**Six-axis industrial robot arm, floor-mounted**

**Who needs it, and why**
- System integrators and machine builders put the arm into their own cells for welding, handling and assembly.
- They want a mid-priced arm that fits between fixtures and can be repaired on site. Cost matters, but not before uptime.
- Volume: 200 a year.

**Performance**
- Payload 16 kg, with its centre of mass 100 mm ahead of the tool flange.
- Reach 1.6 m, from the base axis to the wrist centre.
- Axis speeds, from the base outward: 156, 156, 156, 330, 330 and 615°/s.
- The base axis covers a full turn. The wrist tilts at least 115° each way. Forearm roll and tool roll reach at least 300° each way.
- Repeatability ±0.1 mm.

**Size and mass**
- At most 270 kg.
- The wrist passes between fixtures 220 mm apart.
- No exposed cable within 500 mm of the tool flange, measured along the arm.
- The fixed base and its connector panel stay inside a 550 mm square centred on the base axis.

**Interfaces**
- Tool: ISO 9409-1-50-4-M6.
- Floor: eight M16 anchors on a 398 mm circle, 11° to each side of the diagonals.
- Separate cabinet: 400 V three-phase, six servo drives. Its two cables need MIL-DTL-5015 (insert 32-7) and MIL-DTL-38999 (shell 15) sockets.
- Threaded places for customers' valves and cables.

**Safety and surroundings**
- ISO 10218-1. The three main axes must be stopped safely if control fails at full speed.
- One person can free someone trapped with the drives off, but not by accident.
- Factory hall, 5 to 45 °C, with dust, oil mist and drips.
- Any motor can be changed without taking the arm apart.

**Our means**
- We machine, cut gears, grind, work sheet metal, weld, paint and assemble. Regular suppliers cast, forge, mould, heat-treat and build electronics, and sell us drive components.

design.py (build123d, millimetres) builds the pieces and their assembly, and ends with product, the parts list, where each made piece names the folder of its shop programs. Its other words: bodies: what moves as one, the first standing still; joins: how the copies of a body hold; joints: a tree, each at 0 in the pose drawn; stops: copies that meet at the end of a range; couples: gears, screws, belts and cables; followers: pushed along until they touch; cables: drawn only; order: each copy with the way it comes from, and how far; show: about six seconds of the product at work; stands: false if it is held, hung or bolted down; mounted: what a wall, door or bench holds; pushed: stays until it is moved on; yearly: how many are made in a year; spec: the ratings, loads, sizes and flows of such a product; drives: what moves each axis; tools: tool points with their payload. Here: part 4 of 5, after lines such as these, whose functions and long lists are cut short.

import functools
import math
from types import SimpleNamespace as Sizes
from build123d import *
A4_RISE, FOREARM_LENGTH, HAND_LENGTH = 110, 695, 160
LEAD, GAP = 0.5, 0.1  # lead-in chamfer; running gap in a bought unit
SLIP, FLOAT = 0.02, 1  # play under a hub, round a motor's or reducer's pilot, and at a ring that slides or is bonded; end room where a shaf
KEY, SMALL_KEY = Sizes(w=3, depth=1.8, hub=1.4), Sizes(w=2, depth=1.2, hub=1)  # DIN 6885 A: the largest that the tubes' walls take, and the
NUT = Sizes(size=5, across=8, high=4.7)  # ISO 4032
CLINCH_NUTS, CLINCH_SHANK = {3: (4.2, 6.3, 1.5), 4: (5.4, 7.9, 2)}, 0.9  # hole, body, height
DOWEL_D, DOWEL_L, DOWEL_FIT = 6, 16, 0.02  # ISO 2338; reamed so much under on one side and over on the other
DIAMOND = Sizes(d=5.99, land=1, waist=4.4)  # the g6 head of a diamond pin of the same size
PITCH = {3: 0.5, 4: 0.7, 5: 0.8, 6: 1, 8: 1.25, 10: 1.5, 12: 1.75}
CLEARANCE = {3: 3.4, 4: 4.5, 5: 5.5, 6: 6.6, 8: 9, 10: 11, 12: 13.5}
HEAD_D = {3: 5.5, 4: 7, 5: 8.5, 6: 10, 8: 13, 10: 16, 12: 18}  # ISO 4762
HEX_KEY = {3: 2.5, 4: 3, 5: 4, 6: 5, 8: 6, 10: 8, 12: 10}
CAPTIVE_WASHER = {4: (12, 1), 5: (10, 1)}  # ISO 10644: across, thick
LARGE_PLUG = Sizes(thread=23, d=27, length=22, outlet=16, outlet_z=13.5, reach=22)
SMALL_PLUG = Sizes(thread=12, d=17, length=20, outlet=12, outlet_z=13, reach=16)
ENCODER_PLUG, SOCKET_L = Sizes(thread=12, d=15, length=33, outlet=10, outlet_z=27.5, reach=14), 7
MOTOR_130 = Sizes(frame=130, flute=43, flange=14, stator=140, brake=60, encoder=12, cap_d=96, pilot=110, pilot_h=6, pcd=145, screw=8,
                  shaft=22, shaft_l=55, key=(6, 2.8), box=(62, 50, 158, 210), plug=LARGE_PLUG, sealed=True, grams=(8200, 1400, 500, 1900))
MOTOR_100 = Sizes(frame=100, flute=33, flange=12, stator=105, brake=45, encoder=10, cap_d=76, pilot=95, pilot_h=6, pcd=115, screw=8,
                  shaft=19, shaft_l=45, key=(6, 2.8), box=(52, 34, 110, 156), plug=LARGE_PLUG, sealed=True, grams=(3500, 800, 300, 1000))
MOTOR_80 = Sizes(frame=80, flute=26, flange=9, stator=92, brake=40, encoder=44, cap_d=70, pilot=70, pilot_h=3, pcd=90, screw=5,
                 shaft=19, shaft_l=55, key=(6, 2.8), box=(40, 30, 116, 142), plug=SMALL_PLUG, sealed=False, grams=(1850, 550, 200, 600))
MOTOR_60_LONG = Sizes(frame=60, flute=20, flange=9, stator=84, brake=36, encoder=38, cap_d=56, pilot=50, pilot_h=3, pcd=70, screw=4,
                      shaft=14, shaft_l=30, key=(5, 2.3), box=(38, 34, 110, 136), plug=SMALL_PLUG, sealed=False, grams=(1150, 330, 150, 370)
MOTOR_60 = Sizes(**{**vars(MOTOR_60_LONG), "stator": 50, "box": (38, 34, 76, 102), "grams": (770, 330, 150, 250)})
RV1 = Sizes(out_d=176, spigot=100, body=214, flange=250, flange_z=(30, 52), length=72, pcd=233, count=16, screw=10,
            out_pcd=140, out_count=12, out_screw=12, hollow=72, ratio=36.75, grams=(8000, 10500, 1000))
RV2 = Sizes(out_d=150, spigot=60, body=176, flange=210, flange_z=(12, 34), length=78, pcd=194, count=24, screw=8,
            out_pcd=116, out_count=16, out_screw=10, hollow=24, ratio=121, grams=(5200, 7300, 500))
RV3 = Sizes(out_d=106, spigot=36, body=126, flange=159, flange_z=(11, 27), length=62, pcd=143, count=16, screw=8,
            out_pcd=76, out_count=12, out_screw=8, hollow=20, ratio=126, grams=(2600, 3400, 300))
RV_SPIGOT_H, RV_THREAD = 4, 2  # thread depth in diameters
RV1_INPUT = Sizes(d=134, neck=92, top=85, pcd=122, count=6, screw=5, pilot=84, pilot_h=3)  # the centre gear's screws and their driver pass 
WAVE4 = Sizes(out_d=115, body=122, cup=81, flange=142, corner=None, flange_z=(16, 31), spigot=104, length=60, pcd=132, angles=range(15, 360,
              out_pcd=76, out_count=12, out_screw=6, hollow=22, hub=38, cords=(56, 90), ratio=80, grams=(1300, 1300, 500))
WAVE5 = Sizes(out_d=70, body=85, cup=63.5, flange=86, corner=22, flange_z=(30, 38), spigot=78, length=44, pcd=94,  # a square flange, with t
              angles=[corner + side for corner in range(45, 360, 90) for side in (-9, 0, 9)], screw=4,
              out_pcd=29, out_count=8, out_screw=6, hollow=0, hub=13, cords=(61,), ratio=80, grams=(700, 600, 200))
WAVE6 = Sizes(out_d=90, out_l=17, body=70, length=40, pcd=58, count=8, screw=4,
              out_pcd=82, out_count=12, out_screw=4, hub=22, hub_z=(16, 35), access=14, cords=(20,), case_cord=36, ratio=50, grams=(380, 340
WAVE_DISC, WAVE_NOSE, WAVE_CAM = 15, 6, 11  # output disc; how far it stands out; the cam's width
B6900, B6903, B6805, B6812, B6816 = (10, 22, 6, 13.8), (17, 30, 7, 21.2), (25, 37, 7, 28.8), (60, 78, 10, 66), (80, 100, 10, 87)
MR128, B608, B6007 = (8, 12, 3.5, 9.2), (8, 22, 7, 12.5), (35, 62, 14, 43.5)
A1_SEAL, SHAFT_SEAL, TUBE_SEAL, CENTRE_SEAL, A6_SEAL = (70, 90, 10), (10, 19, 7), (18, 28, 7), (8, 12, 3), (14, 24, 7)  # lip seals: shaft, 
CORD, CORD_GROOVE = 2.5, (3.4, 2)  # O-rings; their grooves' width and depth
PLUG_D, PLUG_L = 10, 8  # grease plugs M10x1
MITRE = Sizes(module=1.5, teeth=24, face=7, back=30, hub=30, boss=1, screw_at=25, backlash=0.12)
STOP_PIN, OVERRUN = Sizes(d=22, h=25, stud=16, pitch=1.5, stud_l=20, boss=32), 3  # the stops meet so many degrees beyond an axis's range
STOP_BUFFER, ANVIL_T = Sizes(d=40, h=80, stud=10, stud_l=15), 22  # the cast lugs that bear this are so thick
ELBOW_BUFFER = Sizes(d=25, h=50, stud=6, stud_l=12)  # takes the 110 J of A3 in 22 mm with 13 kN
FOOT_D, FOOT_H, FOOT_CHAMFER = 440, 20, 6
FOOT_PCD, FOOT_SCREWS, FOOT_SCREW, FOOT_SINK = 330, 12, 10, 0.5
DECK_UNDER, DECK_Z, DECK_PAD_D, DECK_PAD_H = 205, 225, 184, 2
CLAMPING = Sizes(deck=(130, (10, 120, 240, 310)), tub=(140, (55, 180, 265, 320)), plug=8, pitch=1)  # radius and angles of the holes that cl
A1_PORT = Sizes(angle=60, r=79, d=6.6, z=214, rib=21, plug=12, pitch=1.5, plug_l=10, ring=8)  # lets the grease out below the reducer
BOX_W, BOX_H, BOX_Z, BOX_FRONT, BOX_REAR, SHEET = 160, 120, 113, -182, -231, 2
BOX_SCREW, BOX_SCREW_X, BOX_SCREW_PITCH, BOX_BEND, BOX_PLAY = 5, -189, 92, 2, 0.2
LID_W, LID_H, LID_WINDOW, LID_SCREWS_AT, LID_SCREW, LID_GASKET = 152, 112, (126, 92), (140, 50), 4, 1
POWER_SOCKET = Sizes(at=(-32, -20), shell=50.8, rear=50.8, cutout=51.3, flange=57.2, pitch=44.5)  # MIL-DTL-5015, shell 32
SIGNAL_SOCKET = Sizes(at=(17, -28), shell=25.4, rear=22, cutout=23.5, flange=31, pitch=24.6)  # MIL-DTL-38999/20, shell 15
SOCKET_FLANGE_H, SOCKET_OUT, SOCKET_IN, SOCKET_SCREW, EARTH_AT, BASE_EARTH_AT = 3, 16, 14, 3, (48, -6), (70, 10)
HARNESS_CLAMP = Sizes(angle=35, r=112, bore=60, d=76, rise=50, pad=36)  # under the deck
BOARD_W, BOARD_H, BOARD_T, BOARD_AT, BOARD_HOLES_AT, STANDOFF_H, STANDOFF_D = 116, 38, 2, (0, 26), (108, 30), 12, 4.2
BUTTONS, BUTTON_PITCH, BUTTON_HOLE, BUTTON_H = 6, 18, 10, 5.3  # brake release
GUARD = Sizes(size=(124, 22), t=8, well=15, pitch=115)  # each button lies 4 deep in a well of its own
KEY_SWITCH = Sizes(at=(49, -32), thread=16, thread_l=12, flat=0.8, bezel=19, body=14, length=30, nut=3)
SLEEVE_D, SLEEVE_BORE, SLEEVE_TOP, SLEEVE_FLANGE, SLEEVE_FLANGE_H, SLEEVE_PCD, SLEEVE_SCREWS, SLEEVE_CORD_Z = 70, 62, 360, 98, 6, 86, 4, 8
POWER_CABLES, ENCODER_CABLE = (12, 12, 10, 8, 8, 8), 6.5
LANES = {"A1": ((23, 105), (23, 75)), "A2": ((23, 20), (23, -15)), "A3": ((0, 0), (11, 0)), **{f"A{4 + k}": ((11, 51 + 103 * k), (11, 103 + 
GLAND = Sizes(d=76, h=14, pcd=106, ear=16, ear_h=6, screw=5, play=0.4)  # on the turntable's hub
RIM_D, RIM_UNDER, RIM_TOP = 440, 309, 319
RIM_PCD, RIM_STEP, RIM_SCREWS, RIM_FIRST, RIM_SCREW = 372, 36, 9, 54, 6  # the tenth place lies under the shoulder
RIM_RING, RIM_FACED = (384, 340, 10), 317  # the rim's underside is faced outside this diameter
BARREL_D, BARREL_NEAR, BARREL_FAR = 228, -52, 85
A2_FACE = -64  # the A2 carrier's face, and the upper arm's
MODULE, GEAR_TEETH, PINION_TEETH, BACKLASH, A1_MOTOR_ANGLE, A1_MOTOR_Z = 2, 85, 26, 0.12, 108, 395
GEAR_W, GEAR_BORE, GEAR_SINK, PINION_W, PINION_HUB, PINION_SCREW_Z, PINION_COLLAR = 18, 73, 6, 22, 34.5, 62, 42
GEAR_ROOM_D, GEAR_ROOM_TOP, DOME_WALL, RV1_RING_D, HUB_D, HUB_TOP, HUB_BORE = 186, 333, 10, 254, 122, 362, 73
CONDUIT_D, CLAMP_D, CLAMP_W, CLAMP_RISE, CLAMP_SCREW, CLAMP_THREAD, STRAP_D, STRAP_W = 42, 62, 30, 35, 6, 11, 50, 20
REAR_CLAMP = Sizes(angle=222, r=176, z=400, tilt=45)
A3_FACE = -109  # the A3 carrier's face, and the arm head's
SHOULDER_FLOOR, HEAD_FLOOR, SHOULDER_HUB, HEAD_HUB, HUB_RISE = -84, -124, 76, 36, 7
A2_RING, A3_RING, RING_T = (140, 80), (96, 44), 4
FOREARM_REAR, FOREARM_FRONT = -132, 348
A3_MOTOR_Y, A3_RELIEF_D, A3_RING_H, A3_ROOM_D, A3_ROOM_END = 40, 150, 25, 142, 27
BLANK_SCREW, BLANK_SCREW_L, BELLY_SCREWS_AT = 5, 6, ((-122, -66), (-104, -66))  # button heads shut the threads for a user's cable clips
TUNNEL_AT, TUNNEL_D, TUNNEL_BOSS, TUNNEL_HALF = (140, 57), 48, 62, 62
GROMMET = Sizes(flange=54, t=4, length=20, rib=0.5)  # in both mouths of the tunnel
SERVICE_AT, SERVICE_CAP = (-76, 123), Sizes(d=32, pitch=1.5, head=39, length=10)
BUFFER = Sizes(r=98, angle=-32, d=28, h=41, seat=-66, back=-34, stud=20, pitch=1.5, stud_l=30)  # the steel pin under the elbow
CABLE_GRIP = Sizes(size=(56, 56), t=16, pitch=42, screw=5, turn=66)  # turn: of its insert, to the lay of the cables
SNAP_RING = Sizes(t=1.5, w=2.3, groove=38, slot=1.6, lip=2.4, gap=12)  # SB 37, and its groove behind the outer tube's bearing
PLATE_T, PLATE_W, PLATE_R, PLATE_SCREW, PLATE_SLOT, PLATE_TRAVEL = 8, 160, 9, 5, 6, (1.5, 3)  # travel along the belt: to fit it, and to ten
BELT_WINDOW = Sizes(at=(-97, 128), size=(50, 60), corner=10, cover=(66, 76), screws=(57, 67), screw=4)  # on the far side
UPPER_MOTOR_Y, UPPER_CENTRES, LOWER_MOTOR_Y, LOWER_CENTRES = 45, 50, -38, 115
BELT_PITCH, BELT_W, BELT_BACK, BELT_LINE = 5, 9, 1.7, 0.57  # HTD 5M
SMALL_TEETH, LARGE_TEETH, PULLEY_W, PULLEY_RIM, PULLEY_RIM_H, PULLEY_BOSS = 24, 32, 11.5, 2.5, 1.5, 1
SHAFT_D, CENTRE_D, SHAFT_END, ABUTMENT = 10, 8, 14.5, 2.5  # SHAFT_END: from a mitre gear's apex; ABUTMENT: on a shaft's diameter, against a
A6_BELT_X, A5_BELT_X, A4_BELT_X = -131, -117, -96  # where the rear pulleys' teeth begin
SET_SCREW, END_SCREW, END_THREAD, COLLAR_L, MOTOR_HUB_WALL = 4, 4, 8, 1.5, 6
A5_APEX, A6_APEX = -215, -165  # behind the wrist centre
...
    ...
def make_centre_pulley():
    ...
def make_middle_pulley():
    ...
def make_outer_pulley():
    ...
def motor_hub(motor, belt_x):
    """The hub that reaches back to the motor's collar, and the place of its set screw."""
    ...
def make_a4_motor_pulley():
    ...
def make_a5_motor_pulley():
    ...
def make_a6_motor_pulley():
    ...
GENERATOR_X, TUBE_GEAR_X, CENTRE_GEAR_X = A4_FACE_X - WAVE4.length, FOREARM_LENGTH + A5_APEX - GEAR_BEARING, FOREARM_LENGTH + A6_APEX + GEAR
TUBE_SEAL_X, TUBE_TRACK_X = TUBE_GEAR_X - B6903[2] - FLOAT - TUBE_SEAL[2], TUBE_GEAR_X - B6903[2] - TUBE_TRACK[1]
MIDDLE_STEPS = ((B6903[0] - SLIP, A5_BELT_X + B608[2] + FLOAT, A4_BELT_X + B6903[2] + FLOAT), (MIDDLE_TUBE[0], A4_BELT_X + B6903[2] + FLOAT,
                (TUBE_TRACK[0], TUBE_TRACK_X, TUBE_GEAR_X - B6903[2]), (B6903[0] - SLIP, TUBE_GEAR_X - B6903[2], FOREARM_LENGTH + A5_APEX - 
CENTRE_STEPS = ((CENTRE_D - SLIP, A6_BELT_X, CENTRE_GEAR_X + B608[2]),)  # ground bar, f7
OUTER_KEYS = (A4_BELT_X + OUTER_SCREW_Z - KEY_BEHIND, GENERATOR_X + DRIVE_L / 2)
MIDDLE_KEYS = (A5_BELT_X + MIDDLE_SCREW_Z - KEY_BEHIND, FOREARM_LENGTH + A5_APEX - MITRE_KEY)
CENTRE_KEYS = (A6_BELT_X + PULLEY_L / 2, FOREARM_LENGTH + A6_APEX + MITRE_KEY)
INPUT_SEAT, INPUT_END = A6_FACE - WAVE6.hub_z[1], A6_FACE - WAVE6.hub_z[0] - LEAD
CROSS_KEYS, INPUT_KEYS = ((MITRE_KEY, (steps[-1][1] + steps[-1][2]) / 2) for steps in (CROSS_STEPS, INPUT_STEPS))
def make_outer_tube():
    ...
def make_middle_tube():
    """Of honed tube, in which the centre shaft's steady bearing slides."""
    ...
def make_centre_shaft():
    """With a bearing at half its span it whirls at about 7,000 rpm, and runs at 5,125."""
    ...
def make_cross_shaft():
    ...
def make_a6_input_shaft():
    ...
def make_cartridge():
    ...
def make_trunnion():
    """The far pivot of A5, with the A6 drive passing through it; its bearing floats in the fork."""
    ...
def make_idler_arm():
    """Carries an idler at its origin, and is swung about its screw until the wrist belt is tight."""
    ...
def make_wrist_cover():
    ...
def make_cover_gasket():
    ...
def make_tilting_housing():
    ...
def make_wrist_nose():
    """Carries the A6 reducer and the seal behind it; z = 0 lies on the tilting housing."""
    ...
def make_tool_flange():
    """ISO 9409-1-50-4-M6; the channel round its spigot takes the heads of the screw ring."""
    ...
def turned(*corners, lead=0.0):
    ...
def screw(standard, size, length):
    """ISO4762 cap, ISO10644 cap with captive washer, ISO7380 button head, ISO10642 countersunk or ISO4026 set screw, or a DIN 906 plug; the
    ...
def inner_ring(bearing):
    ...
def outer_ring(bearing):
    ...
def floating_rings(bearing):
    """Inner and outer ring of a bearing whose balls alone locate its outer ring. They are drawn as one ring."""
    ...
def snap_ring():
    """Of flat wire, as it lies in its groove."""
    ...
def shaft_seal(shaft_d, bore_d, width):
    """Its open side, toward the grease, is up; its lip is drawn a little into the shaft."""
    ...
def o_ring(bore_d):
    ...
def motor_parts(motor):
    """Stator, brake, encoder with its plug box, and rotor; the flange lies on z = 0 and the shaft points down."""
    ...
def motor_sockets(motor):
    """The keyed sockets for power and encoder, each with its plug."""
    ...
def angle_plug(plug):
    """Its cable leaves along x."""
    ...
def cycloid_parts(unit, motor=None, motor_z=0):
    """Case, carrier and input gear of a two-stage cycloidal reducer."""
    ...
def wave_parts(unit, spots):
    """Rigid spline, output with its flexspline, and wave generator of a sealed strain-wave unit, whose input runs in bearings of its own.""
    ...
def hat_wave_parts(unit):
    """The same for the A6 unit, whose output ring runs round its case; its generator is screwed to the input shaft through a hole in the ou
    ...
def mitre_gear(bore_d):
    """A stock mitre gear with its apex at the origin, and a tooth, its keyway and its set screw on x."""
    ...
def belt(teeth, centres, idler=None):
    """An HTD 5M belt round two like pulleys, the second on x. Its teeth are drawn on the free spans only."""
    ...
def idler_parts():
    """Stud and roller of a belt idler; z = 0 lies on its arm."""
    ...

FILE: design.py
def conduit_clamp(outside, width, bore_d=CONDUIT_D, rise=CLAMP_RISE):
    """A ring on a pedestal, held by one screw under the conduit, which runs along y. Its hinge, catch and gripping ribs aren't drawn."""
    with BuildPart() as clamp:
        with BuildSketch(Plane.XZ.offset(-width / 2)):
            with Locations((0, rise)):
                RegularPolygon(outside / 2, 8, major_radius=False, rotation=22.5) if outside > STRAP_D else Circle(outside / 2)
                Rectangle(26, rise, align=(Align.CENTER, Align.MAX))
                Circle(bore_d / 2, mode=CUT)
        extrude(amount=width)
        disc(UP, CLEARANCE[CLAMP_SCREW], 0, 5, CUT)
        disc(UP, HEAD_D[CLAMP_SCREW] + 1, 5, 2 * rise, CUT)
    return clamp.part


def clinch_nut(size):
    shank, body, high = CLINCH_NUTS[size]
    return turned((size, -CLINCH_SHANK), (shank, -CLINCH_SHANK), (shank, 0), (body, 0), (body, high), (size, high))


def panel_socket(socket):
    """A keyed round socket on a square flange."""
    with BuildPart() as part:
        pad(UP, (socket.flange, socket.flange), 4, 0, SOCKET_FLANGE_H, draft=0)
        disc(UP, socket.rear, -SOCKET_IN, 0)
        disc(UP, socket.shell, 0, SOCKET_OUT)
        disc(UP, socket.shell - 4, SOCKET_FLANGE_H + 2, SOCKET_OUT, CUT)
        with Locations(Pos(0, socket.shell / 2 - 2, SOCKET_FLANGE_H)):
            Box(3, 3, SOCKET_OUT - SOCKET_FLANGE_H - 2, align=ON_BASE)
        with Locations(*circle_of(up(SOCKET_FLANGE_H), socket.shell / 2, 8)):
            Cylinder(1, SOCKET_OUT - 6, align=ON_BASE)
        holes(corners_of(up(SOCKET_FLANGE_H), socket.pitch, socket.pitch), CLEARANCE[SOCKET_SCREW], SOCKET_FLANGE_H)
    return part.part


def hex_nut(size, flats, high):
    with BuildPart() as nut:
        with BuildSketch():
            RegularPolygon(flats / 2, 6, major_radius=False)
            Circle(size / 2, mode=CUT)
        extrude(amount=high)
    return nut.part


def blanking_plug(cap):
    with BuildPart() as plug:
        revolve(half_section((0, 0), (cap.d - 5, 0), (cap.d - 5, -cap.length), (cap.d, -cap.length, 0.8), (cap.d, 0), (cap.head, 0), (cap.head, 3, 1), (0, 3), lead=0), Axis.Z)
        pad(up(3), (cap.d / 2, 2), 0.5, -1.5, 0, CUT, 0)
    return plug.part


def stop_pin(pin):
    """Its head has a socket for the key that screws it in."""
    with BuildPart() as part:
        revolve(half_section((0, -pin.stud_l), (pin.stud, -pin.stud_l, 0.6), (pin.stud, 0), (pin.d, 0), (pin.d, pin.h, 1), (0, pin.h), lead=0), Axis.Z)
        with BuildSketch(Plane.XY.offset(pin.h)):
            RegularPolygon(HEX_KEY[12] / 2, 6, major_radius=False)
        extrude(amount=-HEX_KEY[12], mode=CUT)
    return part.part


def stop_buffer(buffer):
    """Solid polyurethane on a steel base with a stud; the base isn't drawn apart."""
    return turned((0, -buffer.stud_l), (buffer.stud, -buffer.stud_l, 0.6), (buffer.stud, 0), (buffer.d, 0), (buffer.d, buffer.h, 2), (0, buffer.h))


def grommet():
    """Slit, so that it goes round the conduit; its ribs are drawn into the tunnel's wall."""
    g, ribs = GROMMET, (-0.75 * GROMMET.length, -0.25 * GROMMET.length)
    return turned((CONDUIT_D, -g.length, 1), (TUNNEL_D, -g.length, 1), *[corner for z in ribs for corner in ((TUNNEL_D, z - 2), (TUNNEL_D + 2 * g.rib, z), (TUNNEL_D, z + 1))],
                  (TUNNEL_D, 0), (g.flange, 0), (g.flange, g.t, 1.5), (CONDUIT_D, g.t, 3))


def parallel_key(sizes):
    with BuildPart() as key:
        key_shape(UP, sizes)
    return key.part


def dowel_pin():
    return turned((0, 0), (DOWEL_D, 0, 0.6), (DOWEL_D, DOWEL_L, 0.6), (0, DOWEL_L))


def diamond_pin():
    """Its head is relieved along x and bears on two lands, so that it sets the angle only and leaves the centring to a spigot. The lands are drawn flat."""
    x, y = DIAMOND.land / 2, math.sqrt(DIAMOND.d ** 2 - DIAMOND.land ** 2) / 2
    with BuildPart() as pin:
        add(dowel_pin())
        with BuildSketch(Plane(up(DOWEL_L / 2))):
            Circle(DOWEL_D)
            Polygon((DIAMOND.waist / 2, 0), (x, y), (-x, y), (-DIAMOND.waist / 2, 0), (-x, -y), (x, -y), align=None, mode=CUT)
        extrude(amount=DOWEL_L / 2, mode=CUT)
    return pin.part


def key_switch():
    """Its bezel lies on z = 0."""
    s = KEY_SWITCH
    with BuildPart() as switch:
        revolve(half_section((0, 0), (s.bezel, 0), (s.bezel, 4, 1.5), (0, 4)), Axis.Z)
        flatted(UP, s.thread, s.flat, -s.thread_l, 0)
        disc(UP, s.body, -s.length, 0)
        pad(up(4), (2, 8), 0.5, -3, 0, CUT, 0)
    return switch.part


def cable_holes(place, axes, depth, play=0.0):
    """One for the power cable and one for the encoder cable of each of these axes."""
    for power, (axis, lanes) in zip(POWER_CABLES, LANES.items()):
        for d, (radius, angle) in zip((power, ENCODER_CABLE), lanes * (axis in axes)):
            holes([place * spin(angle) * Pos(radius, 0)], d + play, depth)


def harness_gland():
    """Grips each cable in a hole of its own, clear of the sleeve's mouth, and shuts that. Its slit rubber insert isn't drawn apart."""
    with BuildPart() as gland:
        with BuildSketch():
            SlotCenterToCenter(GLAND.pcd, GLAND.ear)
        extrude(amount=GLAND.ear_h)
        revolve(half_section((0, 0), (GLAND.d, 0, 0), (GLAND.d, GLAND.h, 2), (0, GLAND.h)), Axis.Z)
        holes(circle_of(up(GLAND.ear_h), GLAND.pcd, 2), CLEARANCE[GLAND.screw], GLAND.ear_h)
        cable_holes(up(GLAND.h), LANES, GLAND.h, GLAND.play)
    return gland.part


def cable_grip():
    """A split block whose two screws squeeze a rubber insert round each of the forearm's eight cables, which run along y. Halves and insert aren't drawn apart."""
    g = CABLE_GRIP
    with BuildPart() as grip:
        pad(UP, (g.size[0], g.t), 3, 0, g.size[1], draft=0)
        holes(row_of(up(g.size[1]), g.pitch, 2), CLEARANCE[g.screw], g.size[1])
        cable_holes(up(CLAMP_RISE) * NEAR * up(g.t / 2) * spin(g.turn), ("A3", "A4", "A5", "A6"), g.t)
    return grip.part


def ring_terminal():
    with BuildPart() as lug:
        pad(Pos(0, -4), (10, 18), 4.5, 0, 1, draft=0)
        disc(Pos(0, -10, 2.5) * NEAR, 5, 0, 8)
        holes([up(1)], 5.3, 1)
    return lug.part


# ================================================================ places in the robot
BOX = Pos(BOX_REAR, 0, BOX_Z) * REAR
LID = BOX * up(LID_GASKET)
LID_FACE = LID * up(SHEET)
BOARD = LID_FACE * Pos(*BOARD_AT, -STANDOFF_H - BOARD_T)
EARTH = LID * Pos(*EARTH_AT) * DOWN * spin(-90)
TERMINALS = [EARTH, BASE_EARTH_SEAT, BASE_EARTH_SEAT * up(1) * spin(-60)]
SWITCH = LID_FACE * Pos(*KEY_SWITCH.at)
A1_UNIT, A1_GEAR = up(DECK_Z), up(GEAR_Z) * spin(A1_MOTOR_ANGLE)
A1_MESH = spin(A1_MOTOR_ANGLE + 180 + 180 / PINION_TEETH)
PINION = Pos(*A1_MOTOR_XY, PINION_Z) * A1_MESH
A2_UNIT, A3_UNIT = SHOULDER * FAR * up(A2_FACE), ELBOW * FAR * up(A3_FACE)
# Each motor, turned so that its plug box points the right way
MOTORS = {"A1": (MOTOR_130, A1_MOTOR_SEAT * spin(180)), "A2": (MOTOR_130, A2_MOTOR_SEAT * spin(-90)), "A3": (MOTOR_100, ELBOW * A3_MOTOR_SEAT),
          "A4": (MOTOR_80, ELBOW * A4_MOTOR_SEAT * spin(180)), "A5": (MOTOR_60_LONG, ELBOW * A5_MOTOR_SEAT * spin(-90)), "A6": (MOTOR_60, ELBOW * A6_MOTOR_SEAT * spin(-90))}
M1, M2, M3, M4, M5, M6 = (place for _, place in MOTORS.values())
# The power and the encoder plug of each motor, turned the way in which their cables leave
OUTLETS = {"A1": -90, "A2": 60, "A3": 50, "A4": 0, "A5": -90, "A6": -90}
POWER_PLUGS, ENCODER_PLUGS = ([place * motor_sockets(motor)[k][0] * spin(OUTLETS[axis]) for axis, (motor, place) in MOTORS.items()] for k in (0, 1))
PLATES = ELBOW * REAR * up(-FOREARM_REAR)
UPPER_PLATES = [PLATES, PLATES * up(PLATE_T) * Rot(0, 180, 0)]
SHAFTS = ELBOW * A4_LINE * FRONT
A4_HOUSING, A4_HUB = ELBOW * A4_HOUSING_SEAT, SHAFTS * up(A4_FACE_X)
A4_UNIT, A5_UNIT, A6_UNIT = A4_HUB * DOWN, WRIST * NEAR * up(-A5_FACE), WRIST * FRONT * up(A6_FACE) * DOWN
A4_PULLEY, A5_PULLEY, A6_PULLEY = (motor * up(MOTOR_FACE_X - x - PULLEY_W) for motor, x in ((M4, A4_BELT_X), (M5, A5_BELT_X), (M6, A6_BELT_X)))
NOSE, FLANGE = WRIST * FRONT * up(HAND_FRONT), WRIST * FRONT * up(HAND_LENGTH)
# Apexes of the mitre gears, z toward each gear's back; one of each pair is turned by half a tooth.
CARTRIDGES = (WRIST * A5_CROSS, WRIST * A6_CROSS, WRIST * FAR, WRIST * FRONT)
HALF_TOOTH = spin(180 / MITRE.teeth)
CROSS_SHAFTS = [apex * HALF_TOOTH for apex in CARTRIDGES[:3]]
MITRES = [*CROSS_SHAFTS, CARTRIDGES[3]]
TUBE_MITRE, CENTRE_MITRE = SHAFTS * up(FOREARM_LENGTH + A5_APEX) * DOWN, SHAFTS * up(FOREARM_LENGTH + A6_APEX)
RIM_IN, RIM_OUT = up(CROSS_END) * DOWN, up(CROSS_SEAT)
SHAFT_PULLEYS = [CROSS_SHAFTS[0] * RIM_IN, CROSS_SHAFTS[1] * RIM_IN, CROSS_SHAFTS[2] * RIM_OUT, WRIST * NEAR * RIM_OUT]
CENTRE_PULLEY, MIDDLE_PULLEY, OUTER_PULLEY = (SHAFTS * up(x) for x in (A6_BELT_X, A5_BELT_X, A4_BELT_X))

SMALL_BEARINGS = [apex * up(z) for apex in CARTRIDGES for z in (GEAR_BEARING, CARTRIDGE.end - B6900[2])]
TUBE_BEARINGS, CENTRE_BEARINGS = [OUTER_PULLEY, TUBE_MITRE * up(GEAR_BEARING)], [MIDDLE_PULLEY, CENTRE_MITRE * up(GEAR_BEARING)]
STEADY, PINION_BEARING = SHAFTS * up((A5_BELT_X + CENTRE_GEAR_X) / 2), Pos(*A1_MOTOR_XY, A1_BEARING_Z)
# The place of each key in its shaft
KEYS = [place * key_place(d, z) for place, d, keys in (*[(apex, SHAFT_D, CROSS_KEYS) for apex in CROSS_SHAFTS], (CARTRIDGES[3], SHAFT_D, INPUT_KEYS), (SHAFTS, B6903[0], MIDDLE_KEYS),
                                                       (SHAFTS, B6805[0], OUTER_KEYS), (WRIST * NEAR, SHAFT_D, CROSS_KEYS[1:])) for z in keys]
SMALL_KEYS = [SHAFTS * key_place(CENTRE_D, z) for z in CENTRE_KEYS]
STOP_BUFFERS = [DRAG_PLACE * seat for seat in A1_BUFFER_SEATS] + A2_BUFFER_SEATS
# The wrist's three grease rooms are shut by lip seals and O-rings. They have no vent, since every side of them comes to lie below; the seals bear the 0.2 bar of warming.
SHAFT_SEALS = [apex * up(SHAFT_SEAL_SEAT) * DOWN for apex in CARTRIDGES]
GRIP = ELBOW * GRIP_FACE * spin(90)
ELBOW_BUFFERS = [ARM * seat for seat in A3_BUFFER_SEATS]
IDLER_ARMS = [WRIST * side * up(BELT_FLOOR) * spot for side, spot in zip(COVER_SIDES, IDLER_SPOTS)]
IDLERS = lifted(IDLER_ARMS, IDLER.arm_t)
COVERS = [WRIST * side * up(FORK_HALF) for side in COVER_SIDES]
CLAMPS = [REAR_CLAMP_SEAT * spin(REAR_CLAMP.tilt), FRONT_CLAMP_SEAT * spin(90)]
STRAPS = [ARM * STRAP_SEAT * spin(90), ELBOW * HARNESS_SEAT * spin(90)]
# Each pin, on the face of the piece into which it is pressed. Those that enter a reducer's output are diamond pins, set with their reliefs toward its spigot.
PINS = {
    "Dowel": [("Foot-1", FOOT_DOWEL), ("Forearm-1", A4_HOUSING * A4_DOWEL), ("A4 hub-1", WRIST * FRONT * up(FORK_REAR) * FORK_DOWEL), ("Tilting housing-1", NOSE * NOSE_DOWEL)],
    "Diamond pin": [("Base-1", A1_UNIT * spin(15) * carrier_dowel(RV1)), ("Upper arm-1", ARM * FAR * up(A2_FACE) * carrier_dowel(RV2)),
                    ("Upper arm-1", ARM * HEAD * FAR * up(A3_FACE) * carrier_dowel(RV3)), *[("Tilting housing-1", WRIST * seat) for seat in A5_DOWELS]],
}


def rear_belt(x, y, z):
    return SHAFTS * up(x + (PULLEY_W - BELT_W) / 2) * spin(math.degrees(math.atan2(z - A4_RISE, y)))


def wrist_belt(side):
    return WRIST * side * up((CARTRIDGE.end + CROSS_END - BELT_W) / 2) * spin(180)


def within(frame, seats, z=0.0):
    return [frame * seat * up(z) for seat in seats]


def set_screw(place, z, reach, length, way=FRONT):
    """The seat of a set screw whose tip is so far from the shaft's axis."""
    return place * up(z) * way * up(reach + length)


def on_key(place, z, d, length):
    """The seat of a set screw that bears on the key of a shaft of diameter d."""
    return set_screw(place, z, d / 2 - key_of(d).depth + key_of(d).w, length)


def on_motor(axis):
    motor, place = MOTORS[axis]
    return motor_seats(place * up(motor.flange), motor)


# Name: standard, size, length, and the seats of its copies. The reducers' screws are of class 12.9.
# Set screws, and all screws in the wrist and behind the elbow, come coated with a thread lock (DIN 267-27), which also seals the wrist's through threads.
SCREWS = {
    "Foot screw": ("ISO10642", FOOT_SCREW, 35, lifted(FOOT_SEATS, FOOT_H - FOOT_SINK)),
    "A1 carrier screw": ("ISO4762", RV1.out_screw, 40, A1_OUT_SEATS),
    "Sleeve screw": ("ISO4762", 5, 14, lifted(SLEEVE_SEATS, SLEEVE_FLANGE_H)),
    "Box screw": ("ISO7380", BOX_SCREW, 12, lifted(BOX_SEATS, SHEET)),
    "Lid screw": ("ISO7380", LID_SCREW, 8, within(LID_FACE, LID_SPOTS)),
    "Guard screw": ("ISO4762", SOCKET_SCREW, 12, within(LID_FACE, GUARD_SPOTS, GUARD.t)),
    "Socket screw": ("ISO4762", SOCKET_SCREW, 8, within(LID_FACE, SOCKET_SPOTS, SOCKET_FLANGE_H)),
    "Board screw": ("ISO4762", 3, 8, corners_of(BOARD * DOWN, *BOARD_HOLES_AT)),
    "Earth screw": ("ISO4762", NUT.size, 12, [LID_FACE * Pos(*EARTH_AT)]),
    "Base earth screw": ("ISO4762", NUT.size, 12, [BASE_EARTH_SEAT * up(2)]),
    "A1 case screw": ("ISO4762", RV1.screw, 35, lifted(A1_CASE_SEATS, RV1.flange_z[1] - RV1.flange_z[0])),
    "Centre gear screw": ("ISO4762", RV1_INPUT.screw, 20, circle_of(A1_GEAR * up(GEAR_W - GEAR_SINK), RV1_INPUT.pcd, RV1_INPUT.count)),
    "Pinion set screw": ("ISO4026", 6, 8, [set_screw(PINION, PINION_SCREW_Z, MOTOR_130.shaft / 2, 8, FAR)]),
    "Rim screw": ("ISO7380", RIM_SCREW, 20, RIM_SEATS),
    "Main motor screw": ("ISO4762", 8, 25, on_motor("A1") + on_motor("A2") + on_motor("A3")),
    "A2 case screw": ("ISO4762", RV2.screw, 35, lifted(A2_CASE_SEATS, RV2.flange_z[1] - RV2.flange_z[0])),
    "A2 carrier screw": ("ISO4762", RV2.out_screw, 40, within(ARM, A2_OUT_SEATS, RING_T)),
    "Gland screw": ("ISO4762", GLAND.screw, 16, lifted(GLAND_SEATS, GLAND.ear_h)),
    "Clamp screw": ("ISO4762", CLAMP_SCREW, 14, lifted([*CLAMPS, *STRAPS, HARNESS_CLAMP_SEAT], 5)),
    "A3 carrier screw": ("ISO4762", RV3.out_screw, 30, within(ARM, A3_OUT_SEATS, RING_T)),
    "A3 case screw": ("ISO4762", RV3.screw, 30, within(ELBOW, A3_CASE_SEATS, RV3.flange_z[1] - RV3.flange_z[0])),
    "Plate screw": ("ISO10644", PLATE_SCREW, 20 - CAPTIVE_WASHER[PLATE_SCREW][1], within(ELBOW, PLATE_SEATS, PLATE_T)),
    "A4 motor screw": ("ISO4762", MOTOR_80.screw, 16, on_motor("A4")),
    "Small motor screw": ("ISO4762", MOTOR_60.screw, 16, on_motor("A5") + on_motor("A6")),
    "Belt cover screw": ("ISO7380", BELT_WINDOW.screw, 10, within(ELBOW, WINDOW_SEATS, SHEET)),
    "A4 case screw": ("ISO4762", WAVE4.screw, 35, within(A4_HUB, A4_CASE_SPOTS, -WAVE4.flange_z[0])),
    "A4 output screw": ("ISO4762", WAVE4.out_screw, 25, circle_of(A4_HUB * up(WAVE_DISC), WAVE4.out_pcd, WAVE4.out_count)),
    "Ring screw": ("ISO4762", RING_SCREW, 20, within(WRIST, RING_SEATS)),
    "Cartridge screw": ("ISO4762", CARTRIDGE.screw, 16, within(WRIST, [seat for apex in (A5_CROSS, A6_CROSS, FRONT) for seat in cartridge_seats(apex)], CARTRIDGE.flange_h)),
    "A5 case screw": ("ISO4762", WAVE5.screw, 18, within(WRIST, A5_CASE_SEATS, WAVE5.flange_z[1] - WAVE5.flange_z[0])),
    "A5 output screw": ("ISO4762", WAVE5.out_screw, 20, within(WRIST, A5_OUT_SEATS)),
    "Trunnion screw": ("ISO4762", CARTRIDGE.screw, 30, within(WRIST, TRUNNION_SEATS, BELT_FLOOR + CARTRIDGE.flange_h - HAND_HALF)),
    "Idler screw": ("ISO4762", IDLER.screw, 20, within(WRIST, IDLER_SEATS, IDLER.arm_t)),
    "Cover screw": ("ISO4762", COVER_SCREW, 20, within(WRIST, COVER_SEATS, COVER_GASKET + COVER_T - COVER_SINK)),
    "Nose screw": ("ISO4762", NOSE_SCREW, 30, within(NOSE, NOSE_SPOTS, NOSE_PLATE - HAND_FRONT)),
    "A6 case screw": ("ISO4762", WAVE6.screw, 25, circle_of(NOSE * DOWN * up(NOSE_PILOT_H), WAVE6.pcd, WAVE6.count)),
    "Flange screw": ("ISO4762", WAVE6.out_screw, 16, circle_of(FLANGE * up(-TOOL_DEPTH), WAVE6.out_pcd, WAVE6.out_count)),
    "End screw": ("ISO10644", END_SCREW, END_THREAD - CAPTIVE_WASHER[END_SCREW][1], [SHAFTS * up(CENTRE_STEPS[0][2]), CARTRIDGES[3] * up(INPUT_END + LEAD)]),
    "Mitre set screw": ("ISO4026", SET_SCREW, 8, [*[on_key(apex, MITRE.screw_at, SHAFT_D, 8) for apex in MITRES], on_key(CENTRE_MITRE, MITRE.screw_at, CENTRE_D, 8)]),
    "Pulley set screw": ("ISO4026", SET_SCREW, 8, [*[on_key(place, PULLEY_W / 2, SHAFT_D, 8) for place in SHAFT_PULLEYS], on_key(CENTRE_PULLEY, PULLEY_W / 2, CENTRE_D, 8)]),
    "Tube set screw": ("ISO4026", SET_SCREW, 6, [on_key(OUTER_PULLEY, OUTER_SCREW_Z, B6805[0], 6), on_key(MIDDLE_PULLEY, MIDDLE_SCREW_Z, B6903[0], 6), on_key(TUBE_MITRE, MITRE.screw_at, B6903[0], 6)]),
    "Motor set screw": ("ISO4026", SET_SCREW, 6, [set_screw(place, motor_hub(motor, x)[1], motor.shaft / 2, 6, FAR)
                                                  for place, motor, x in ((A4_PULLEY, MOTOR_80, A4_BELT_X), (A5_PULLEY, MOTOR_60, A5_BELT_X), (A6_PULLEY, MOTOR_60, A6_BELT_X))]),
    "Grease plug": ("DIN906", PLUG_D, PLUG_L, [*A1_PLUG_SEATS, A2_PLUG_SEAT, ARM * HUB_PLUG_SEAT, ARM * HEAD_PLUG_SEAT, ELBOW * A3_PLUG_SEAT, *within(WRIST, FORK_PLUG_SEATS + HAND_PLUG_SEATS)]),
    "Drain plug": ("DIN906", A1_PORT.plug, A1_PORT.plug_l, [A1_DRAIN_SEAT]),
    "Clamping hole plug": ("DIN906", CLAMPING.plug, PLUG_L, DECK_PLUG_SEATS + TUB_PLUG_SEATS),
    "Throat plug": ("DIN906", THROAT_PLUG.d, THROAT_PLUG.length, [WRIST * THROAT_SEAT * up(THROAT_PLUG.proud)]),
    "Grip screw": ("ISO4762", CABLE_GRIP.screw, 65, within(ELBOW, GRIP_SEATS, CABLE_GRIP.size[1])),
    "Blanking screw": ("ISO7380", BLANK_SCREW, BLANK_SCREW_L, [*within(ELBOW, FOREARM_BLANK_SEATS), WRIST * HAND_BLANK_SEAT]),
}
# Name: bore, and the places of its copies.
CORD_RISE = CORD_GROOVE[1] - CORD / 2
O_RINGS = {
    **{f"{axis} case O-ring": (unit.body - 2 * CORD_GROOVE[1], [place * up(unit.flange_z[1] + 7)]) for axis, unit, place in (("A1", RV1, A1_UNIT), ("A2", RV2, A2_UNIT), ("A3", RV3, A3_UNIT))},
    **{f"{axis} carrier O-ring": (unit.spigot + 8, [place * up(CORD_RISE)]) for axis, unit, place in (("A1", RV1, A1_UNIT), ("A2", RV2, A2_UNIT), ("A3", RV3, A3_UNIT))},
    "Main motor O-ring": (MOTOR_130.pilot - 2 * CORD_GROOVE[1], lifted([M1, M2], -MOTOR_130.pilot_h / 2)),
    "A3 motor O-ring": (MOTOR_100.pilot - 2 * CORD_GROOVE[1], [M3 * up(-MOTOR_100.pilot_h / 2)]),
    "Sleeve O-ring": (SLEEVE_D - 2 * CORD_GROOVE[1], [up(DECK_UNDER + SLEEVE_CORD_Z)]),
    "Port O-ring": (A1_PORT.ring, [A1_PORT_SEAT * up(CORD_RISE)]),
    "Cartridge O-ring": (CARTRIDGE.d - 2 * CORD_GROOVE[1], [apex * up(z - CARTRIDGE.cord) for apex, z in zip(CARTRIDGES, (BELT_FLOOR, BELT_FLOOR, HAND_HALF, BELT_FLOOR))]),
    "Fork O-ring": (FORK_CORD, [WRIST * FRONT * up(FORK_REAR - CORD_RISE)]),
    **{f"{name} O-ring": (cord_d, [place * up(CORD_RISE)])
       for name, cord_d, place in zip(("A4 inner", "A4 outer", "A5 output", "A6 output"), WAVE4.cords + WAVE5.cords + WAVE6.cords, (A4_UNIT, A4_UNIT, A5_UNIT, A6_UNIT))},
    "A6 case O-ring": (WAVE6.case_cord, [A6_UNIT * up(WAVE6.length - CORD_RISE)]),
}


def screws(name):
    standard, size, length, seats = SCREWS[name]
    return [seat * screw(standard, size, length) for seat in seats]


def o_rings(name):
    bore_d, places = O_RINGS[name]
    return [place * o_ring(bore_d) for place in places]


if __name__ == "__main__":
    main_motor, a3_motor, a4_motor, a5_motor, a6_motor = map(motor_parts, (MOTOR_130, MOTOR_100, MOTOR_80, MOTOR_60_LONG, MOTOR_60))
    rv1, rv2, rv3 = cycloid_parts(RV1), cycloid_parts(RV2, MOTOR_130, BARREL_FAR - A2_FACE), cycloid_parts(RV3, MOTOR_100, A3_MOTOR_Y - A3_FACE)
    wave4, wave5, wave6 = wave_parts(WAVE4, A4_CASE_SPOTS), wave_parts(WAVE5, A5_CASE_SPOTS), hat_wave_parts(WAVE6)
    cartridge, cross_shaft, shaft_pulley, cover, cover_gasket = make_cartridge(), make_cross_shaft(), make_shaft_pulley(), make_wrist_cover(), make_cover_gasket()
    mitre, upper_belt, clamp = mitre_gear(SHAFT_D), belt(SMALL_TEETH, UPPER_CENTRES), conduit_clamp(CLAMP_D, CLAMP_W)
    strap, dowel, diamond = conduit_clamp(STRAP_D, STRAP_W), dowel_pin(), diamond_pin()
    (idler_stud, idler_roller), idler_arm, terminal = idler_parts(), make_idler_arm(), ring_terminal()

    large_plug, small_plug, encoder_plug = map(angle_plug, (LARGE_PLUG, SMALL_PLUG, ENCODER_PLUG))
    standoff = turned((3, 0), (STANDOFF_D, 0), (STANDOFF_D, STANDOFF_H), (3, STANDOFF_H))
    button_cap = turned((0, BUTTON_H - STANDOFF_H), (4, BUTTON_H - STANDOFF_H), (4, 2.4), (7, 2), (7, -SHEET - 1), (BUTTON_HOLE + 1.2, -SHEET - 1, 0.4), (BUTTON_HOLE + 1.2, -SHEET), (BUTTON_HOLE, -SHEET), (BUTTON_HOLE, 0), (13, 0), (13, 1.5), (8, 3.5), (0, 4))
    upper_plate, shaft_key, small_key = make_upper_motor_plate(), parallel_key(KEY), parallel_key(SMALL_KEY)
    long_buffer, short_buffer, small_seal, tunnel_grommet = stop_buffer(STOP_BUFFER), stop_buffer(ELBOW_BUFFER), shaft_seal(*SHAFT_SEAL), grommet()
    pinion_inner, pinion_outer = floating_rings(B6007)
    assembly = Compound(children=[
        make_base(),  # Base-1
        make_foot(),  # Foot-1
        up(DECK_UNDER) * make_cable_sleeve(),  # Cable sleeve-1
        DRAG_PLACE * make_drag_block(),  # Drag block-1
        *[seat * long_buffer for seat in STOP_BUFFERS],  # Stop buffer
        BOX * make_connector_box(),  # Connector box-1
        BOX * make_lid_gasket(),  # Lid gasket-1
        LID * make_connector_lid(),  # Connector lid-1
        BOARD * make_service_board(),  # Service board-1
        LID_FACE * Pos(*BOARD_AT) * make_button_guard(),  # Button guard-1
        SWITCH * key_switch(),  # Key switch-1
        SWITCH * up(-SHEET) * DOWN * hex_nut(KEY_SWITCH.thread, KEY_SWITCH.bezel, KEY_SWITCH.nut),  # Switch nut-1
        *[seat * standoff for seat in corners_of(LID_FACE * Pos(*BOARD_AT) * DOWN, *BOARD_HOLES_AT)],  # Standoff
        *[seat * button_cap for seat in row_of(LID_FACE * Pos(*BOARD_AT), BUTTON_PITCH, BUTTONS)],  # Button cap
        LID_FACE * Pos(*POWER_SOCKET.at) * panel_socket(POWER_SOCKET),  # Power socket-1
        LID_FACE * Pos(*SIGNAL_SOCKET.at) * panel_socket(SIGNAL_SOCKET),  # Signal socket-1
        *[seat * clinch_nut(SOCKET_SCREW) for seat in within(LID, [spot * DOWN for spot in SOCKET_SPOTS + GUARD_SPOTS])],  # Socket nut
        *[seat * DOWN * clinch_nut(LID_SCREW) for seat in within(BOX, LID_SPOTS, -SHEET)],  # Lid nut
        *[place * terminal for place in TERMINALS],  # Earth terminal
        HARNESS_CLAMP_SEAT * conduit_clamp(HARNESS_CLAMP.d, CLAMP_W, HARNESS_CLAMP.bore, HARNESS_CLAMP.rise),  # Harness clamp-1
        EARTH * up(1) * hex_nut(NUT.size, NUT.across, NUT.high),  # Earth nut-1
        A1_UNIT * spin(15) * rv1.carrier,  # A1 reducer carrier-1
        A1_UNIT * rv1.case,  # A1 reducer case-1
        A1_UNIT * spin(A1_MOTOR_ANGLE) * rv1.gear,  # A1 reducer input-1
        A1_GEAR * make_centre_gear(),  # Centre gear-1
        up(A1_BEARING_Z) * inner_ring(B6816),  # Gear bearing inner-1
        up(A1_BEARING_Z) * outer_ring(B6816),  # Gear bearing outer-1
        up(A1_SEAL_Z + A1_SEAL[2]) * DOWN * shaft_seal(*A1_SEAL),  # A1 seal-1
        make_turntable(),  # Turntable-1
        up(RIM_UNDER - RIM_RING[2]) * make_rim_ring(),  # Rim ring-1
        up(HUB_TOP) * harness_gland(),  # Harness gland-1
        PINION * make_pinion(),  # Pinion-1
        PINION_BEARING * pinion_inner,  # Pinion bearing inner-1
        PINION_BEARING * pinion_outer,  # Pinion bearing outer-1
        *[place * main_motor.stator for place in (M1, M2)],  # Main motor stator
        *[place * main_motor.brake for place in (M1, M2)],  # Main motor brake
        *[place * main_motor.encoder for place in (M1, M2)],  # Main motor encoder
        *[place * main_motor.rotor for place in (A1_MOTOR_SEAT * A1_MESH, A2_MOTOR_SEAT)],  # Main motor rotor
        *[place * clamp for place in CLAMPS],  # Conduit clamp
        A2_UNIT * rv2.case,  # A2 reducer case-1
        ARM * FAR * up(A2_FACE) * rv2.carrier,  # A2 reducer carrier-1
        A2_UNIT * rv2.gear,  # A2 reducer input-1
        ARM * make_upper_arm(),  # Upper arm-1
        *[seat * short_buffer for seat in ELBOW_BUFFERS],  # Elbow buffer
        ARM * NEAR * up(-SHOULDER_FLOOR) * make_shoulder_ring(),  # Shoulder ring-1
        ARM * HEAD * NEAR * up(-HEAD_FLOOR) * make_elbow_ring(),  # Elbow ring-1
        *[place * strap for place in STRAPS],  # Conduit strap
        A3_UNIT * spin(180 / RV3.count) * rv3.case,  # A3 reducer case-1
        ARM * HEAD * FAR * up(A3_FACE) * rv3.carrier,  # A3 reducer carrier-1
        A3_UNIT * rv3.gear,  # A3 reducer input-1
        ELBOW * make_forearm(),  # Forearm-1
        ELBOW * BUFFER_SEAT * stop_pin(BUFFER),  # Buffer-1
        ELBOW * A3_PIN_SEAT * stop_pin(STOP_PIN),  # Stop pin-1
        *[seat * tunnel_grommet for seat in within(ELBOW, TUNNEL_MOUTHS)],  # Tunnel grommet
        GRIP * cable_grip(),  # Cable grip-1
        ELBOW * SERVICE_SEAT * blanking_plug(SERVICE_CAP),  # Service cap-1
        ELBOW * WINDOW_FACE * make_belt_cover(),  # Belt cover-1
        M3 * a3_motor.stator,  # A3 motor stator-1
        M3 * a3_motor.brake,  # A3 motor brake-1
        M3 * a3_motor.encoder,  # A3 motor encoder-1
        M3 * a3_motor.rotor,  # A3 motor rotor-1
        *[place * upper_plate for place in UPPER_PLATES],  # Upper motor plate
        PLATES * make_lower_motor_plate(),  # Lower motor plate-1
        M4 * a4_motor.stator,  # A4 motor stator-1
        M4 * a4_motor.brake,  # A4 motor brake-1
        M4 * a4_motor.encoder,  # A4 motor encoder-1
        M4 * a4_motor.rotor,  # A4 motor rotor-1
        M5 * a5_motor.stator,  # A5 motor stator-1
        M5 * a5_motor.brake,  # A5 motor brake-1
        M5 * a5_motor.encoder,  # A5 motor encoder-1
        M5 * a5_motor.rotor,  # A5 motor rotor-1
        M6 * a6_motor.stator,  # A6 motor stator-1
        M6 * a6_motor.brake,  # A6 motor brake-1
        M6 * a6_motor.encoder,  # A6 motor encoder-1
        M6 * a6_motor.rotor,  # A6 motor rotor-1
        A4_PULLEY * make_a4_motor_pulley(),  # A4 motor pulley-1
        A5_PULLEY * make_a5_motor_pulley(),  # A5 motor pulley-1
        A6_PULLEY * make_a6_motor_pulley(),  # A6 motor pulley-1
        rear_belt(A4_BELT_X, LOWER_MOTOR_Y, LOWER_MOTOR_Z) * belt(LARGE_TEETH, LOWER_CENTRES),  # A4 belt-1
        rear_belt(A5_BELT_X, -UPPER_MOTOR_Y, UPPER_MOTOR_Z) * upper_belt,  # Motor belt-1
        rear_belt(A6_BELT_X, UPPER_MOTOR_Y, UPPER_MOTOR_Z) * upper_belt,  # Motor belt-2
        OUTER_PULLEY * make_outer_pulley(),  # Outer pulley-1
        MIDDLE_PULLEY * make_middle_pulley(),  # Middle pulley-1
        CENTRE_PULLEY * make_centre_pulley(),  # Centre pulley-1
        *[place * shaft_pulley for place in SHAFT_PULLEYS],  # Shaft pulley
        SHAFTS * make_outer_tube(),  # Outer tube-1
        SHAFTS * make_middle_tube(),  # Middle tube-1
        SHAFTS * make_centre_shaft(),  # Centre shaft-1
        *[place * shaft_key for place in KEYS],  # Key
        *[place * small_key for place in SMALL_KEYS],  # Small key
        STEADY * inner_ring(MR128),  # Steady bearing inner-1
        STEADY * outer_ring(MR128),  # Steady bearing outer-1
        *[place * inner_ring(B608) for place in CENTRE_BEARINGS],  # Centre shaft bearing inner
        *[place * outer_ring(B608) for place in CENTRE_BEARINGS],  # Centre shaft bearing outer
        SHAFTS * up(OUTER_BEARING_X) * inner_ring(B6805),  # Outer tube bearing inner-1
        SHAFTS * up(OUTER_BEARING_X) * outer_ring(B6805),  # Outer tube bearing outer-1
        SHAFTS * up(OUTER_BEARING_X - SNAP_RING.slot) * snap_ring(),  # Snap ring-1
        *[place * inner_ring(B6903) for place in TUBE_BEARINGS],  # Middle tube bearing inner
        *[place * outer_ring(B6903) for place in TUBE_BEARINGS],  # Middle tube bearing outer
        *[place * inner_ring(B6900) for place in SMALL_BEARINGS],  # Shaft bearing inner
        *[place * outer_ring(B6900) for place in SMALL_BEARINGS],  # Shaft bearing outer
        A4_HOUSING * make_a4_housing(),  # A4 housing-1
        A4_UNIT * wave4.case,  # A4 reducer case-1
        A4_UNIT * wave4.output,  # A4 reducer output-1
        A4_UNIT * wave4.generator,  # A4 wave generator-1
        A4_HUB * make_a4_hub(),  # A4 hub-1
        WRIST * make_fork(),  # Fork-1
        SHAFTS * up(TUBE_SEAL_X) * shaft_seal(*TUBE_SEAL),  # Tube seal-1
        SHAFTS * up(MIDDLE_STEPS[-1][2] - LEAD - CENTRE_SEAL[2]) * shaft_seal(*CENTRE_SEAL),  # Centre seal-1
        *[place * small_seal for place in SHAFT_SEALS],  # Shaft seal
        WRIST * FRONT * up(NOSE_SEAT - FLOAT - A6_SEAL[2]) * shaft_seal(*A6_SEAL),  # A6 seal-1
        TUBE_MITRE * mitre_gear(B6903[0]),  # Tube mitre gear-1
        CENTRE_MITRE * mitre_gear(CENTRE_D),  # Centre mitre gear-1
        *[apex * mitre for apex in MITRES],  # Mitre gear
        *[CARTRIDGES[k] * cartridge for k in (0, 1, 3)],  # Cartridge
        *[apex * cross_shaft for apex in CROSS_SHAFTS],  # Cross shaft
        wrist_belt(COVER_SIDES[0]) * belt(SMALL_TEETH, -A5_APEX, -IDLER_SPOTS[0].position),  # A5 belt-1
        wrist_belt(COVER_SIDES[1]) * belt(SMALL_TEETH, -A6_APEX, -IDLER_SPOTS[1].position),  # A6 belt-1
        *[place * idler_arm for place in IDLER_ARMS],  # Idler arm
        *[place * idler_stud for place in IDLERS],  # Idler stud
        *[place * idler_roller for place in IDLERS],  # Idler roller
        *[place * cover_gasket for place in COVERS],  # Cover gasket
        *[place * up(COVER_GASKET) * cover for place in COVERS],  # Wrist cover
        A5_UNIT * wave5.case,  # A5 reducer case-1
        A5_UNIT * wave5.output,  # A5 reducer output-1
        A5_UNIT * wave5.generator,  # A5 wave generator-1
        WRIST * make_tilting_housing(),  # Tilting housing-1
        CARTRIDGES[2] * make_trunnion(),  # Trunnion-1
        CARTRIDGES[2] * up(BELT_FLOOR - B6812[2]) * inner_ring(B6812),  # Trunnion bearing inner-1
        CARTRIDGES[2] * up(BELT_FLOOR - B6812[2]) * outer_ring(B6812),  # Trunnion bearing outer-1
        CARTRIDGES[3] * make_a6_input_shaft(),  # A6 input shaft-1
        NOSE * make_wrist_nose(),  # Wrist nose-1
        A6_UNIT * wave6.case,  # A6 reducer case-1
        A6_UNIT * wave6.output,  # A6 reducer output-1
        A6_UNIT * wave6.generator,  # A6 wave generator-1
        FLANGE * make_tool_flange(),  # Tool flange-1
        *[seat * up(-DOWEL_L / 2) * dowel for _, seat in PINS["Dowel"]],  # Dowel
        *[seat * up(-DOWEL_L / 2) * diamond for _, seat in PINS["Diamond pin"]],  # Diamond pin
        *[place * large_plug for place in POWER_PLUGS[:3]],  # Large power plug
        *[place * small_plug for place in POWER_PLUGS[3:]],  # Small power plug
        *[place * encoder_plug for place in ENCODER_PLUGS],  # Encoder plug
        *o_rings("A1 case O-ring"),  # A1 case O-ring
        *o_rings("A2 case O-ring"),  # A2 case O-ring
        *o_rings("A3 case O-ring"),  # A3 case O-ring
        *o_rings("A1 carrier O-ring"),  # A1 carrier O-ring
        *o_rings("A2 carrier O-ring"),  # A2 carrier O-ring
        *o_rings("A3 carrier O-ring"),  # A3 carrier O-ring
        *o_rings("Main motor O-ring"),  # Main motor O-ring
        *o_rings("A3 motor O-ring"),  # A3 motor O-ring
        *o_rings("Sleeve O-ring"),  # Sleeve O-ring
        *o_rings("Port O-ring"),  # Port O-ring
        *o_rings("Cartridge O-ring"),  # Cartridge O-ring
        *o_rings("Fork O-ring"),  # Fork O-ring
        *o_rings("A4 inner O-ring"),  # A4 inner O-ring
        *o_rings("A4 outer O-ring"),  # A4 outer O-ring
        *o_rings("A5 output O-ring"),  # A5 output O-ring
        *o_rings("A6 output O-ring"),  # A6 output O-ring
        *o_rings("A6 case O-ring"),  # A6 case O-ring
        *screws("Foot screw"),  # Foot screw
        *screws("A1 carrier screw"),  # A1 carrier screw
        *screws("Sleeve screw"),  # Sleeve screw
        *screws("Box screw"),  # Box screw
        *screws("Lid screw"),  # Lid screw
        *screws("Guard screw"),  # Guard screw
        *screws("Socket screw"),  # Socket screw
        *screws("Board screw"),  # Board screw
        *screws("Earth screw"),  # Earth screw
        *screws("Base earth screw"),  # Base earth screw
        *screws("A1 case screw"),  # A1 case screw
        *screws("Centre gear screw"),  # Centre gear screw
        *screws("Pinion set screw"),  # Pinion set screw
        *screws("Rim screw"),  # Rim screw
        *screws("Main motor screw"),  # Main motor screw
        *screws("A2 case screw"),  # A2 case screw
        *screws("A2 carrier screw"),  # A2 carrier screw
        *screws("Gland screw"),  # Gland screw
        *screws("Clamp screw"),  # Clamp screw
        *screws("A3 carrier screw"),  # A3 carrier screw
        *screws("A3 case screw"),  # A3 case screw
        *screws("Plate screw"),  # Plate screw
        *screws("A4 motor screw"),  # A4 motor screw
        *screws("Small motor screw"),  # Small motor screw
        *screws("Belt cover screw"),  # Belt cover screw
        *screws("A4 case screw"),  # A4 case screw
        *screws("A4 output screw"),  # A4 output screw
        *screws("Ring screw"),  # Ring screw
        *screws("Cartridge screw"),  # Cartridge screw
        *screws("A5 case screw"),  # A5 case screw
        *screws("A5 output screw"),  # A5 output screw
        *screws("Trunnion screw"),  # Trunnion screw
        *screws("Idler screw"),  # Idler screw
        *screws("Cover screw"),  # Cover screw
        *screws("Nose screw"),  # Nose screw
        *screws("A6 case screw"),  # A6 case screw
        *screws("Flange screw"),  # Flange screw
        *screws("End screw"),  # End screw
        *screws("Mitre set screw"),  # Mitre set screw
        *screws("Pulley set screw"),  # Pulley set screw
        *screws("Tube set screw"),  # Tube set screw
        *screws("Motor set screw"),  # Motor set screw
        *screws("Grease plug"),  # Grease plug
        *screws("Drain plug"),  # Drain plug
        *screws("Clamping hole plug"),  # Clamping hole plug
        *screws("Throat plug"),  # Throat plug
        *screws("Grip screw"),  # Grip screw
        *screws("Blanking screw"),  # Blanking screw
    ])


# ================================================================ product
def at(place):
    return [round(v, 3) for v in place.position]


def way(place):
    return [round(v, 6) for v in Plane(place).z_dir]


def copies(name, first=0, last=0):
    """Names of the copies first to last; of all, for a screw."""
    return [f"{name}-{k}" for k in (range(first, (last or first) + 1) if first else range(1, len(SCREWS[name][3]) + 1))]


def one(*names):
    return [f"{name}-1" for name in names]


def threads(seats, size, depth, male=False, pitch=None):
    return [{"male": male, "d": size, "pitch": pitch or PITCH[size], "from": at(seat), "to": at(seat * up(-depth))} for seat in seats]


def made(material, finish, *names):
    return {name: {"folder": name.lower().replace(" ", "_"), "material": material, "finish": finish} for name in names}


def bought(what, finish, grams, material="steel", **more):
    return {"bought": what, "finish": finish, "material": material, "grams": grams, **more}


def plug_thread(plug, seat, male):
    return {"male": male, "d": plug.thread, "pitch": 1, "from": at(seat * up(SOCKET_L * male)), "to": at(seat * up(SOCKET_L * (not male)))}


def motor_pieces(name, what, motor):
    what = f"AC servomotor {what}, with {'oil seal on its shaft, ' * motor.sealed}24 V spring brake of its rated torque or more, 17-bit multi-turn encoder and PTC thermal protector"
    finishes = ("black paint", "black paint", "black paint", "steel")
    pieces = {f"{name} {part}": bought(what, finish, grams) for part, finish, grams in zip(("stator", "brake", "encoder", "rotor"), finishes, motor.grams)}
    pieces[f"{name} encoder"]["threads"] = [plug_thread(plug, seat, True) for seat, plug in motor_sockets(motor)]
    return pieces


def cycloid_pieces(axis, what, unit, **more):
    what = f"two-stage cycloidal reducer {what}, with its angular-contact main bearings and seal"
    tapped_face = threads(circle_of(DOWN, unit.out_pcd, unit.out_count), unit.out_screw, RV_THREAD * unit.out_screw)
    return {f"{axis} reducer case": bought(what, "steel", unit.grams[0]), f"{axis} reducer carrier": bought(what, "blackened steel", unit.grams[1], threads=tapped_face),
            f"{axis} reducer input": bought(what, "steel", unit.grams[2], **more)}


def wave_pieces(axis, what, unit, depth, **more):
    what = f"strain wave reducer {what}, with crossed-roller output bearing"
    tapped_face = threads(circle_of(DOWN, unit.out_pcd, unit.out_count), unit.out_screw, depth)
    return {f"{axis} reducer case": bought(what, "steel", unit.grams[0], **more), f"{axis} reducer output": bought(what, "steel", unit.grams[1], threads=tapped_face),
            f"{axis} wave generator": bought(what, "steel", unit.grams[2])}


WHITE, BLACK = "#f2f2f0 paint", "#161616 paint"
RINGS = ("inner", "outer")
IDLER_UNIT = f"belt idler {IDLER.d} x {IDLER.w} on an M{IDLER.screw} stud, with two sealed ball bearings"
MITRE_THREAD = lambda bore_d: threads([up(MITRE.screw_at) * FRONT * up(MITRE.hub / 2)], SET_SCREW, (MITRE.hub - bore_d) / 2)
PIECES = {
    **made("ductile iron", BLACK, "Base"),
    **made("ductile iron", WHITE, "Turntable"),
    **made("aluminium A356", WHITE, "Upper arm", "Forearm", "Fork"),
    **made("aluminium 6061-T6", WHITE, "Upper motor plate", "Lower motor plate", "A4 housing", "A4 hub", "Wrist cover", "Tilting housing", "Wrist nose"),
    **made("aluminium 6061-T6", BLACK, "Button guard"),
    **made("aluminium 6061-T6", "aluminium", "Cartridge"),
    **made("steel C45", "blackened steel", "Shaft pulley", "Centre pulley", "Middle pulley", "Outer pulley", "A4 motor pulley", "A5 motor pulley", "A6 motor pulley"),
    **made("mild steel S235", WHITE, "Foot"),
    **made("mild steel S235", "blackened steel", "Rim ring", "Drag block", "Idler arm"),
    **made("steel DC01", BLACK, "Connector box", "Connector lid"),
    **made("steel DC01", WHITE, "Belt cover"),
    **made("steel C45", "blackened steel", "Shoulder ring", "Elbow ring", "Tool flange"),
    **made("steel C45", "steel", "Cable sleeve", "Outer tube", "Middle tube", "Cross shaft", "A6 input shaft", "Trunnion"),
    **made("hardened shaft steel", "steel", "Centre shaft"),
    **made("case-hardening steel 16MnCr5", "steel", "Centre gear", "Pinion"),

    **made("rubber NBR", "grey rubber", "Lid gasket", "Cover gasket"),
    **made("FR4", "green plastic", "Service board"),
    **motor_pieces("Main motor", "130 frame, 400 V 3 kW, 9.6 N m, peak 28 N m, 4500 rpm", MOTOR_130),
    **motor_pieces("A3 motor", "100 frame, 400 V 1.5 kW, 4.8 N m, peak 14 N m, 5000 rpm", MOTOR_100),
    **motor_pieces("A4 motor", "80 frame, long shaft, 400 V 750 W, 2.4 N m, peak 7.2 N m, 5000 rpm", MOTOR_80),
    **motor_pieces("A5 motor", "60 frame, 400 V 600 W, 1.9 N m, peak 5.7 N m, 6000 rpm", MOTOR_60_LONG),
    **motor_pieces("A6 motor", "60 frame, 400 V 400 W, 1.3 N m, peak 3.8 N m, 6000 rpm", MOTOR_60),
    **cycloid_pieces("A1", "size 100, hollow, 36.75:1, 980 N m", RV1, threads=threads(circle_of(up(RV1_INPUT.top), RV1_INPUT.pcd, RV1_INPUT.count), RV1_INPUT.screw, RV_THREAD * RV1_INPUT.screw)),
    **cycloid_pieces("A2", "size 100, 121:1, 1000 N m", RV2),
    **cycloid_pieces("A3", "size 42, 126:1, 412 N m", RV3),
    **wave_pieces("A4", "size 32, hollow, sealed, 80:1, 118 N m, peak 304 N m, tilting moment 580 N m", WAVE4, WAVE_DISC - 2),
    **wave_pieces("A5", "size 25, high-torque, sealed, with square flange and input shaft, 80:1, 82 N m, peak 178 N m", WAVE5, WAVE_DISC - 2),
    **wave_pieces("A6", "size 20, with output seal, 50:1, 33 N m", WAVE6, 10, threads=threads(circle_of(up(WAVE6.length), WAVE6.pcd, WAVE6.count), WAVE6.screw, 13)),
    **{f"{name} bearing {ring}": {"bought": f"BEARING {number}"} for name, number in (("Shaft", 6900), ("Centre shaft", 608), ("Middle tube", 6903), ("Outer tube", 6805)) for ring in RINGS},
    **{f"{name} bearing {ring}": bought(f"sealed ball bearing {number}, {sizes[0]} x {sizes[1]} x {sizes[2]}", "steel", grams) for ring in RINGS
       for name, number, sizes, grams in (("Gear", 6816, B6816, 75), ("Pinion", 6007, B6007, 78), ("Trunnion", 6812, B6812, 52), ("Steady", "MR128", MR128, 0.5))},
    "A1 seal": bought("shaft seal DIN 3760 70 x 90 x 10, with dust lip", "black rubber", 35, "rubber FKM"),
    **{name: bought("{} {} x {} x {}".format(what, *sizes), "black rubber", grams, "rubber FKM") for name, what, sizes, grams in (
        ("Shaft seal", "shaft seal DIN 3760", SHAFT_SEAL, 3), ("Tube seal", "shaft seal DIN 3760", TUBE_SEAL, 5), ("A6 seal", "shaft seal DIN 3760", A6_SEAL, 4), ("Centre seal", "springless shaft seal", CENTRE_SEAL, 0.4))},
    **{name: bought(f"stop buffer {buffer.d} x {buffer.h}, polyurethane 95 Shore A on a steel base with M{buffer.stud} stud", "#dcdcd6 rubber", grams, "TPU",
                    threads=threads([UP], buffer.stud, buffer.stud_l, True)) for name, buffer, grams in (("Stop buffer", STOP_BUFFER, 145), ("Elbow buffer", ELBOW_BUFFER, 38))},
    **{name: bought(f"mitre gear module 1.5, 24 teeth, bore {bore_d} with keyway, hardened and ground", "steel", grams, threads=MITRE_THREAD(bore_d))
       for name, bore_d, grams in (("Mitre gear", SHAFT_D, 70), ("Centre mitre gear", CENTRE_D, 74), ("Tube mitre gear", B6903[0], 50))},
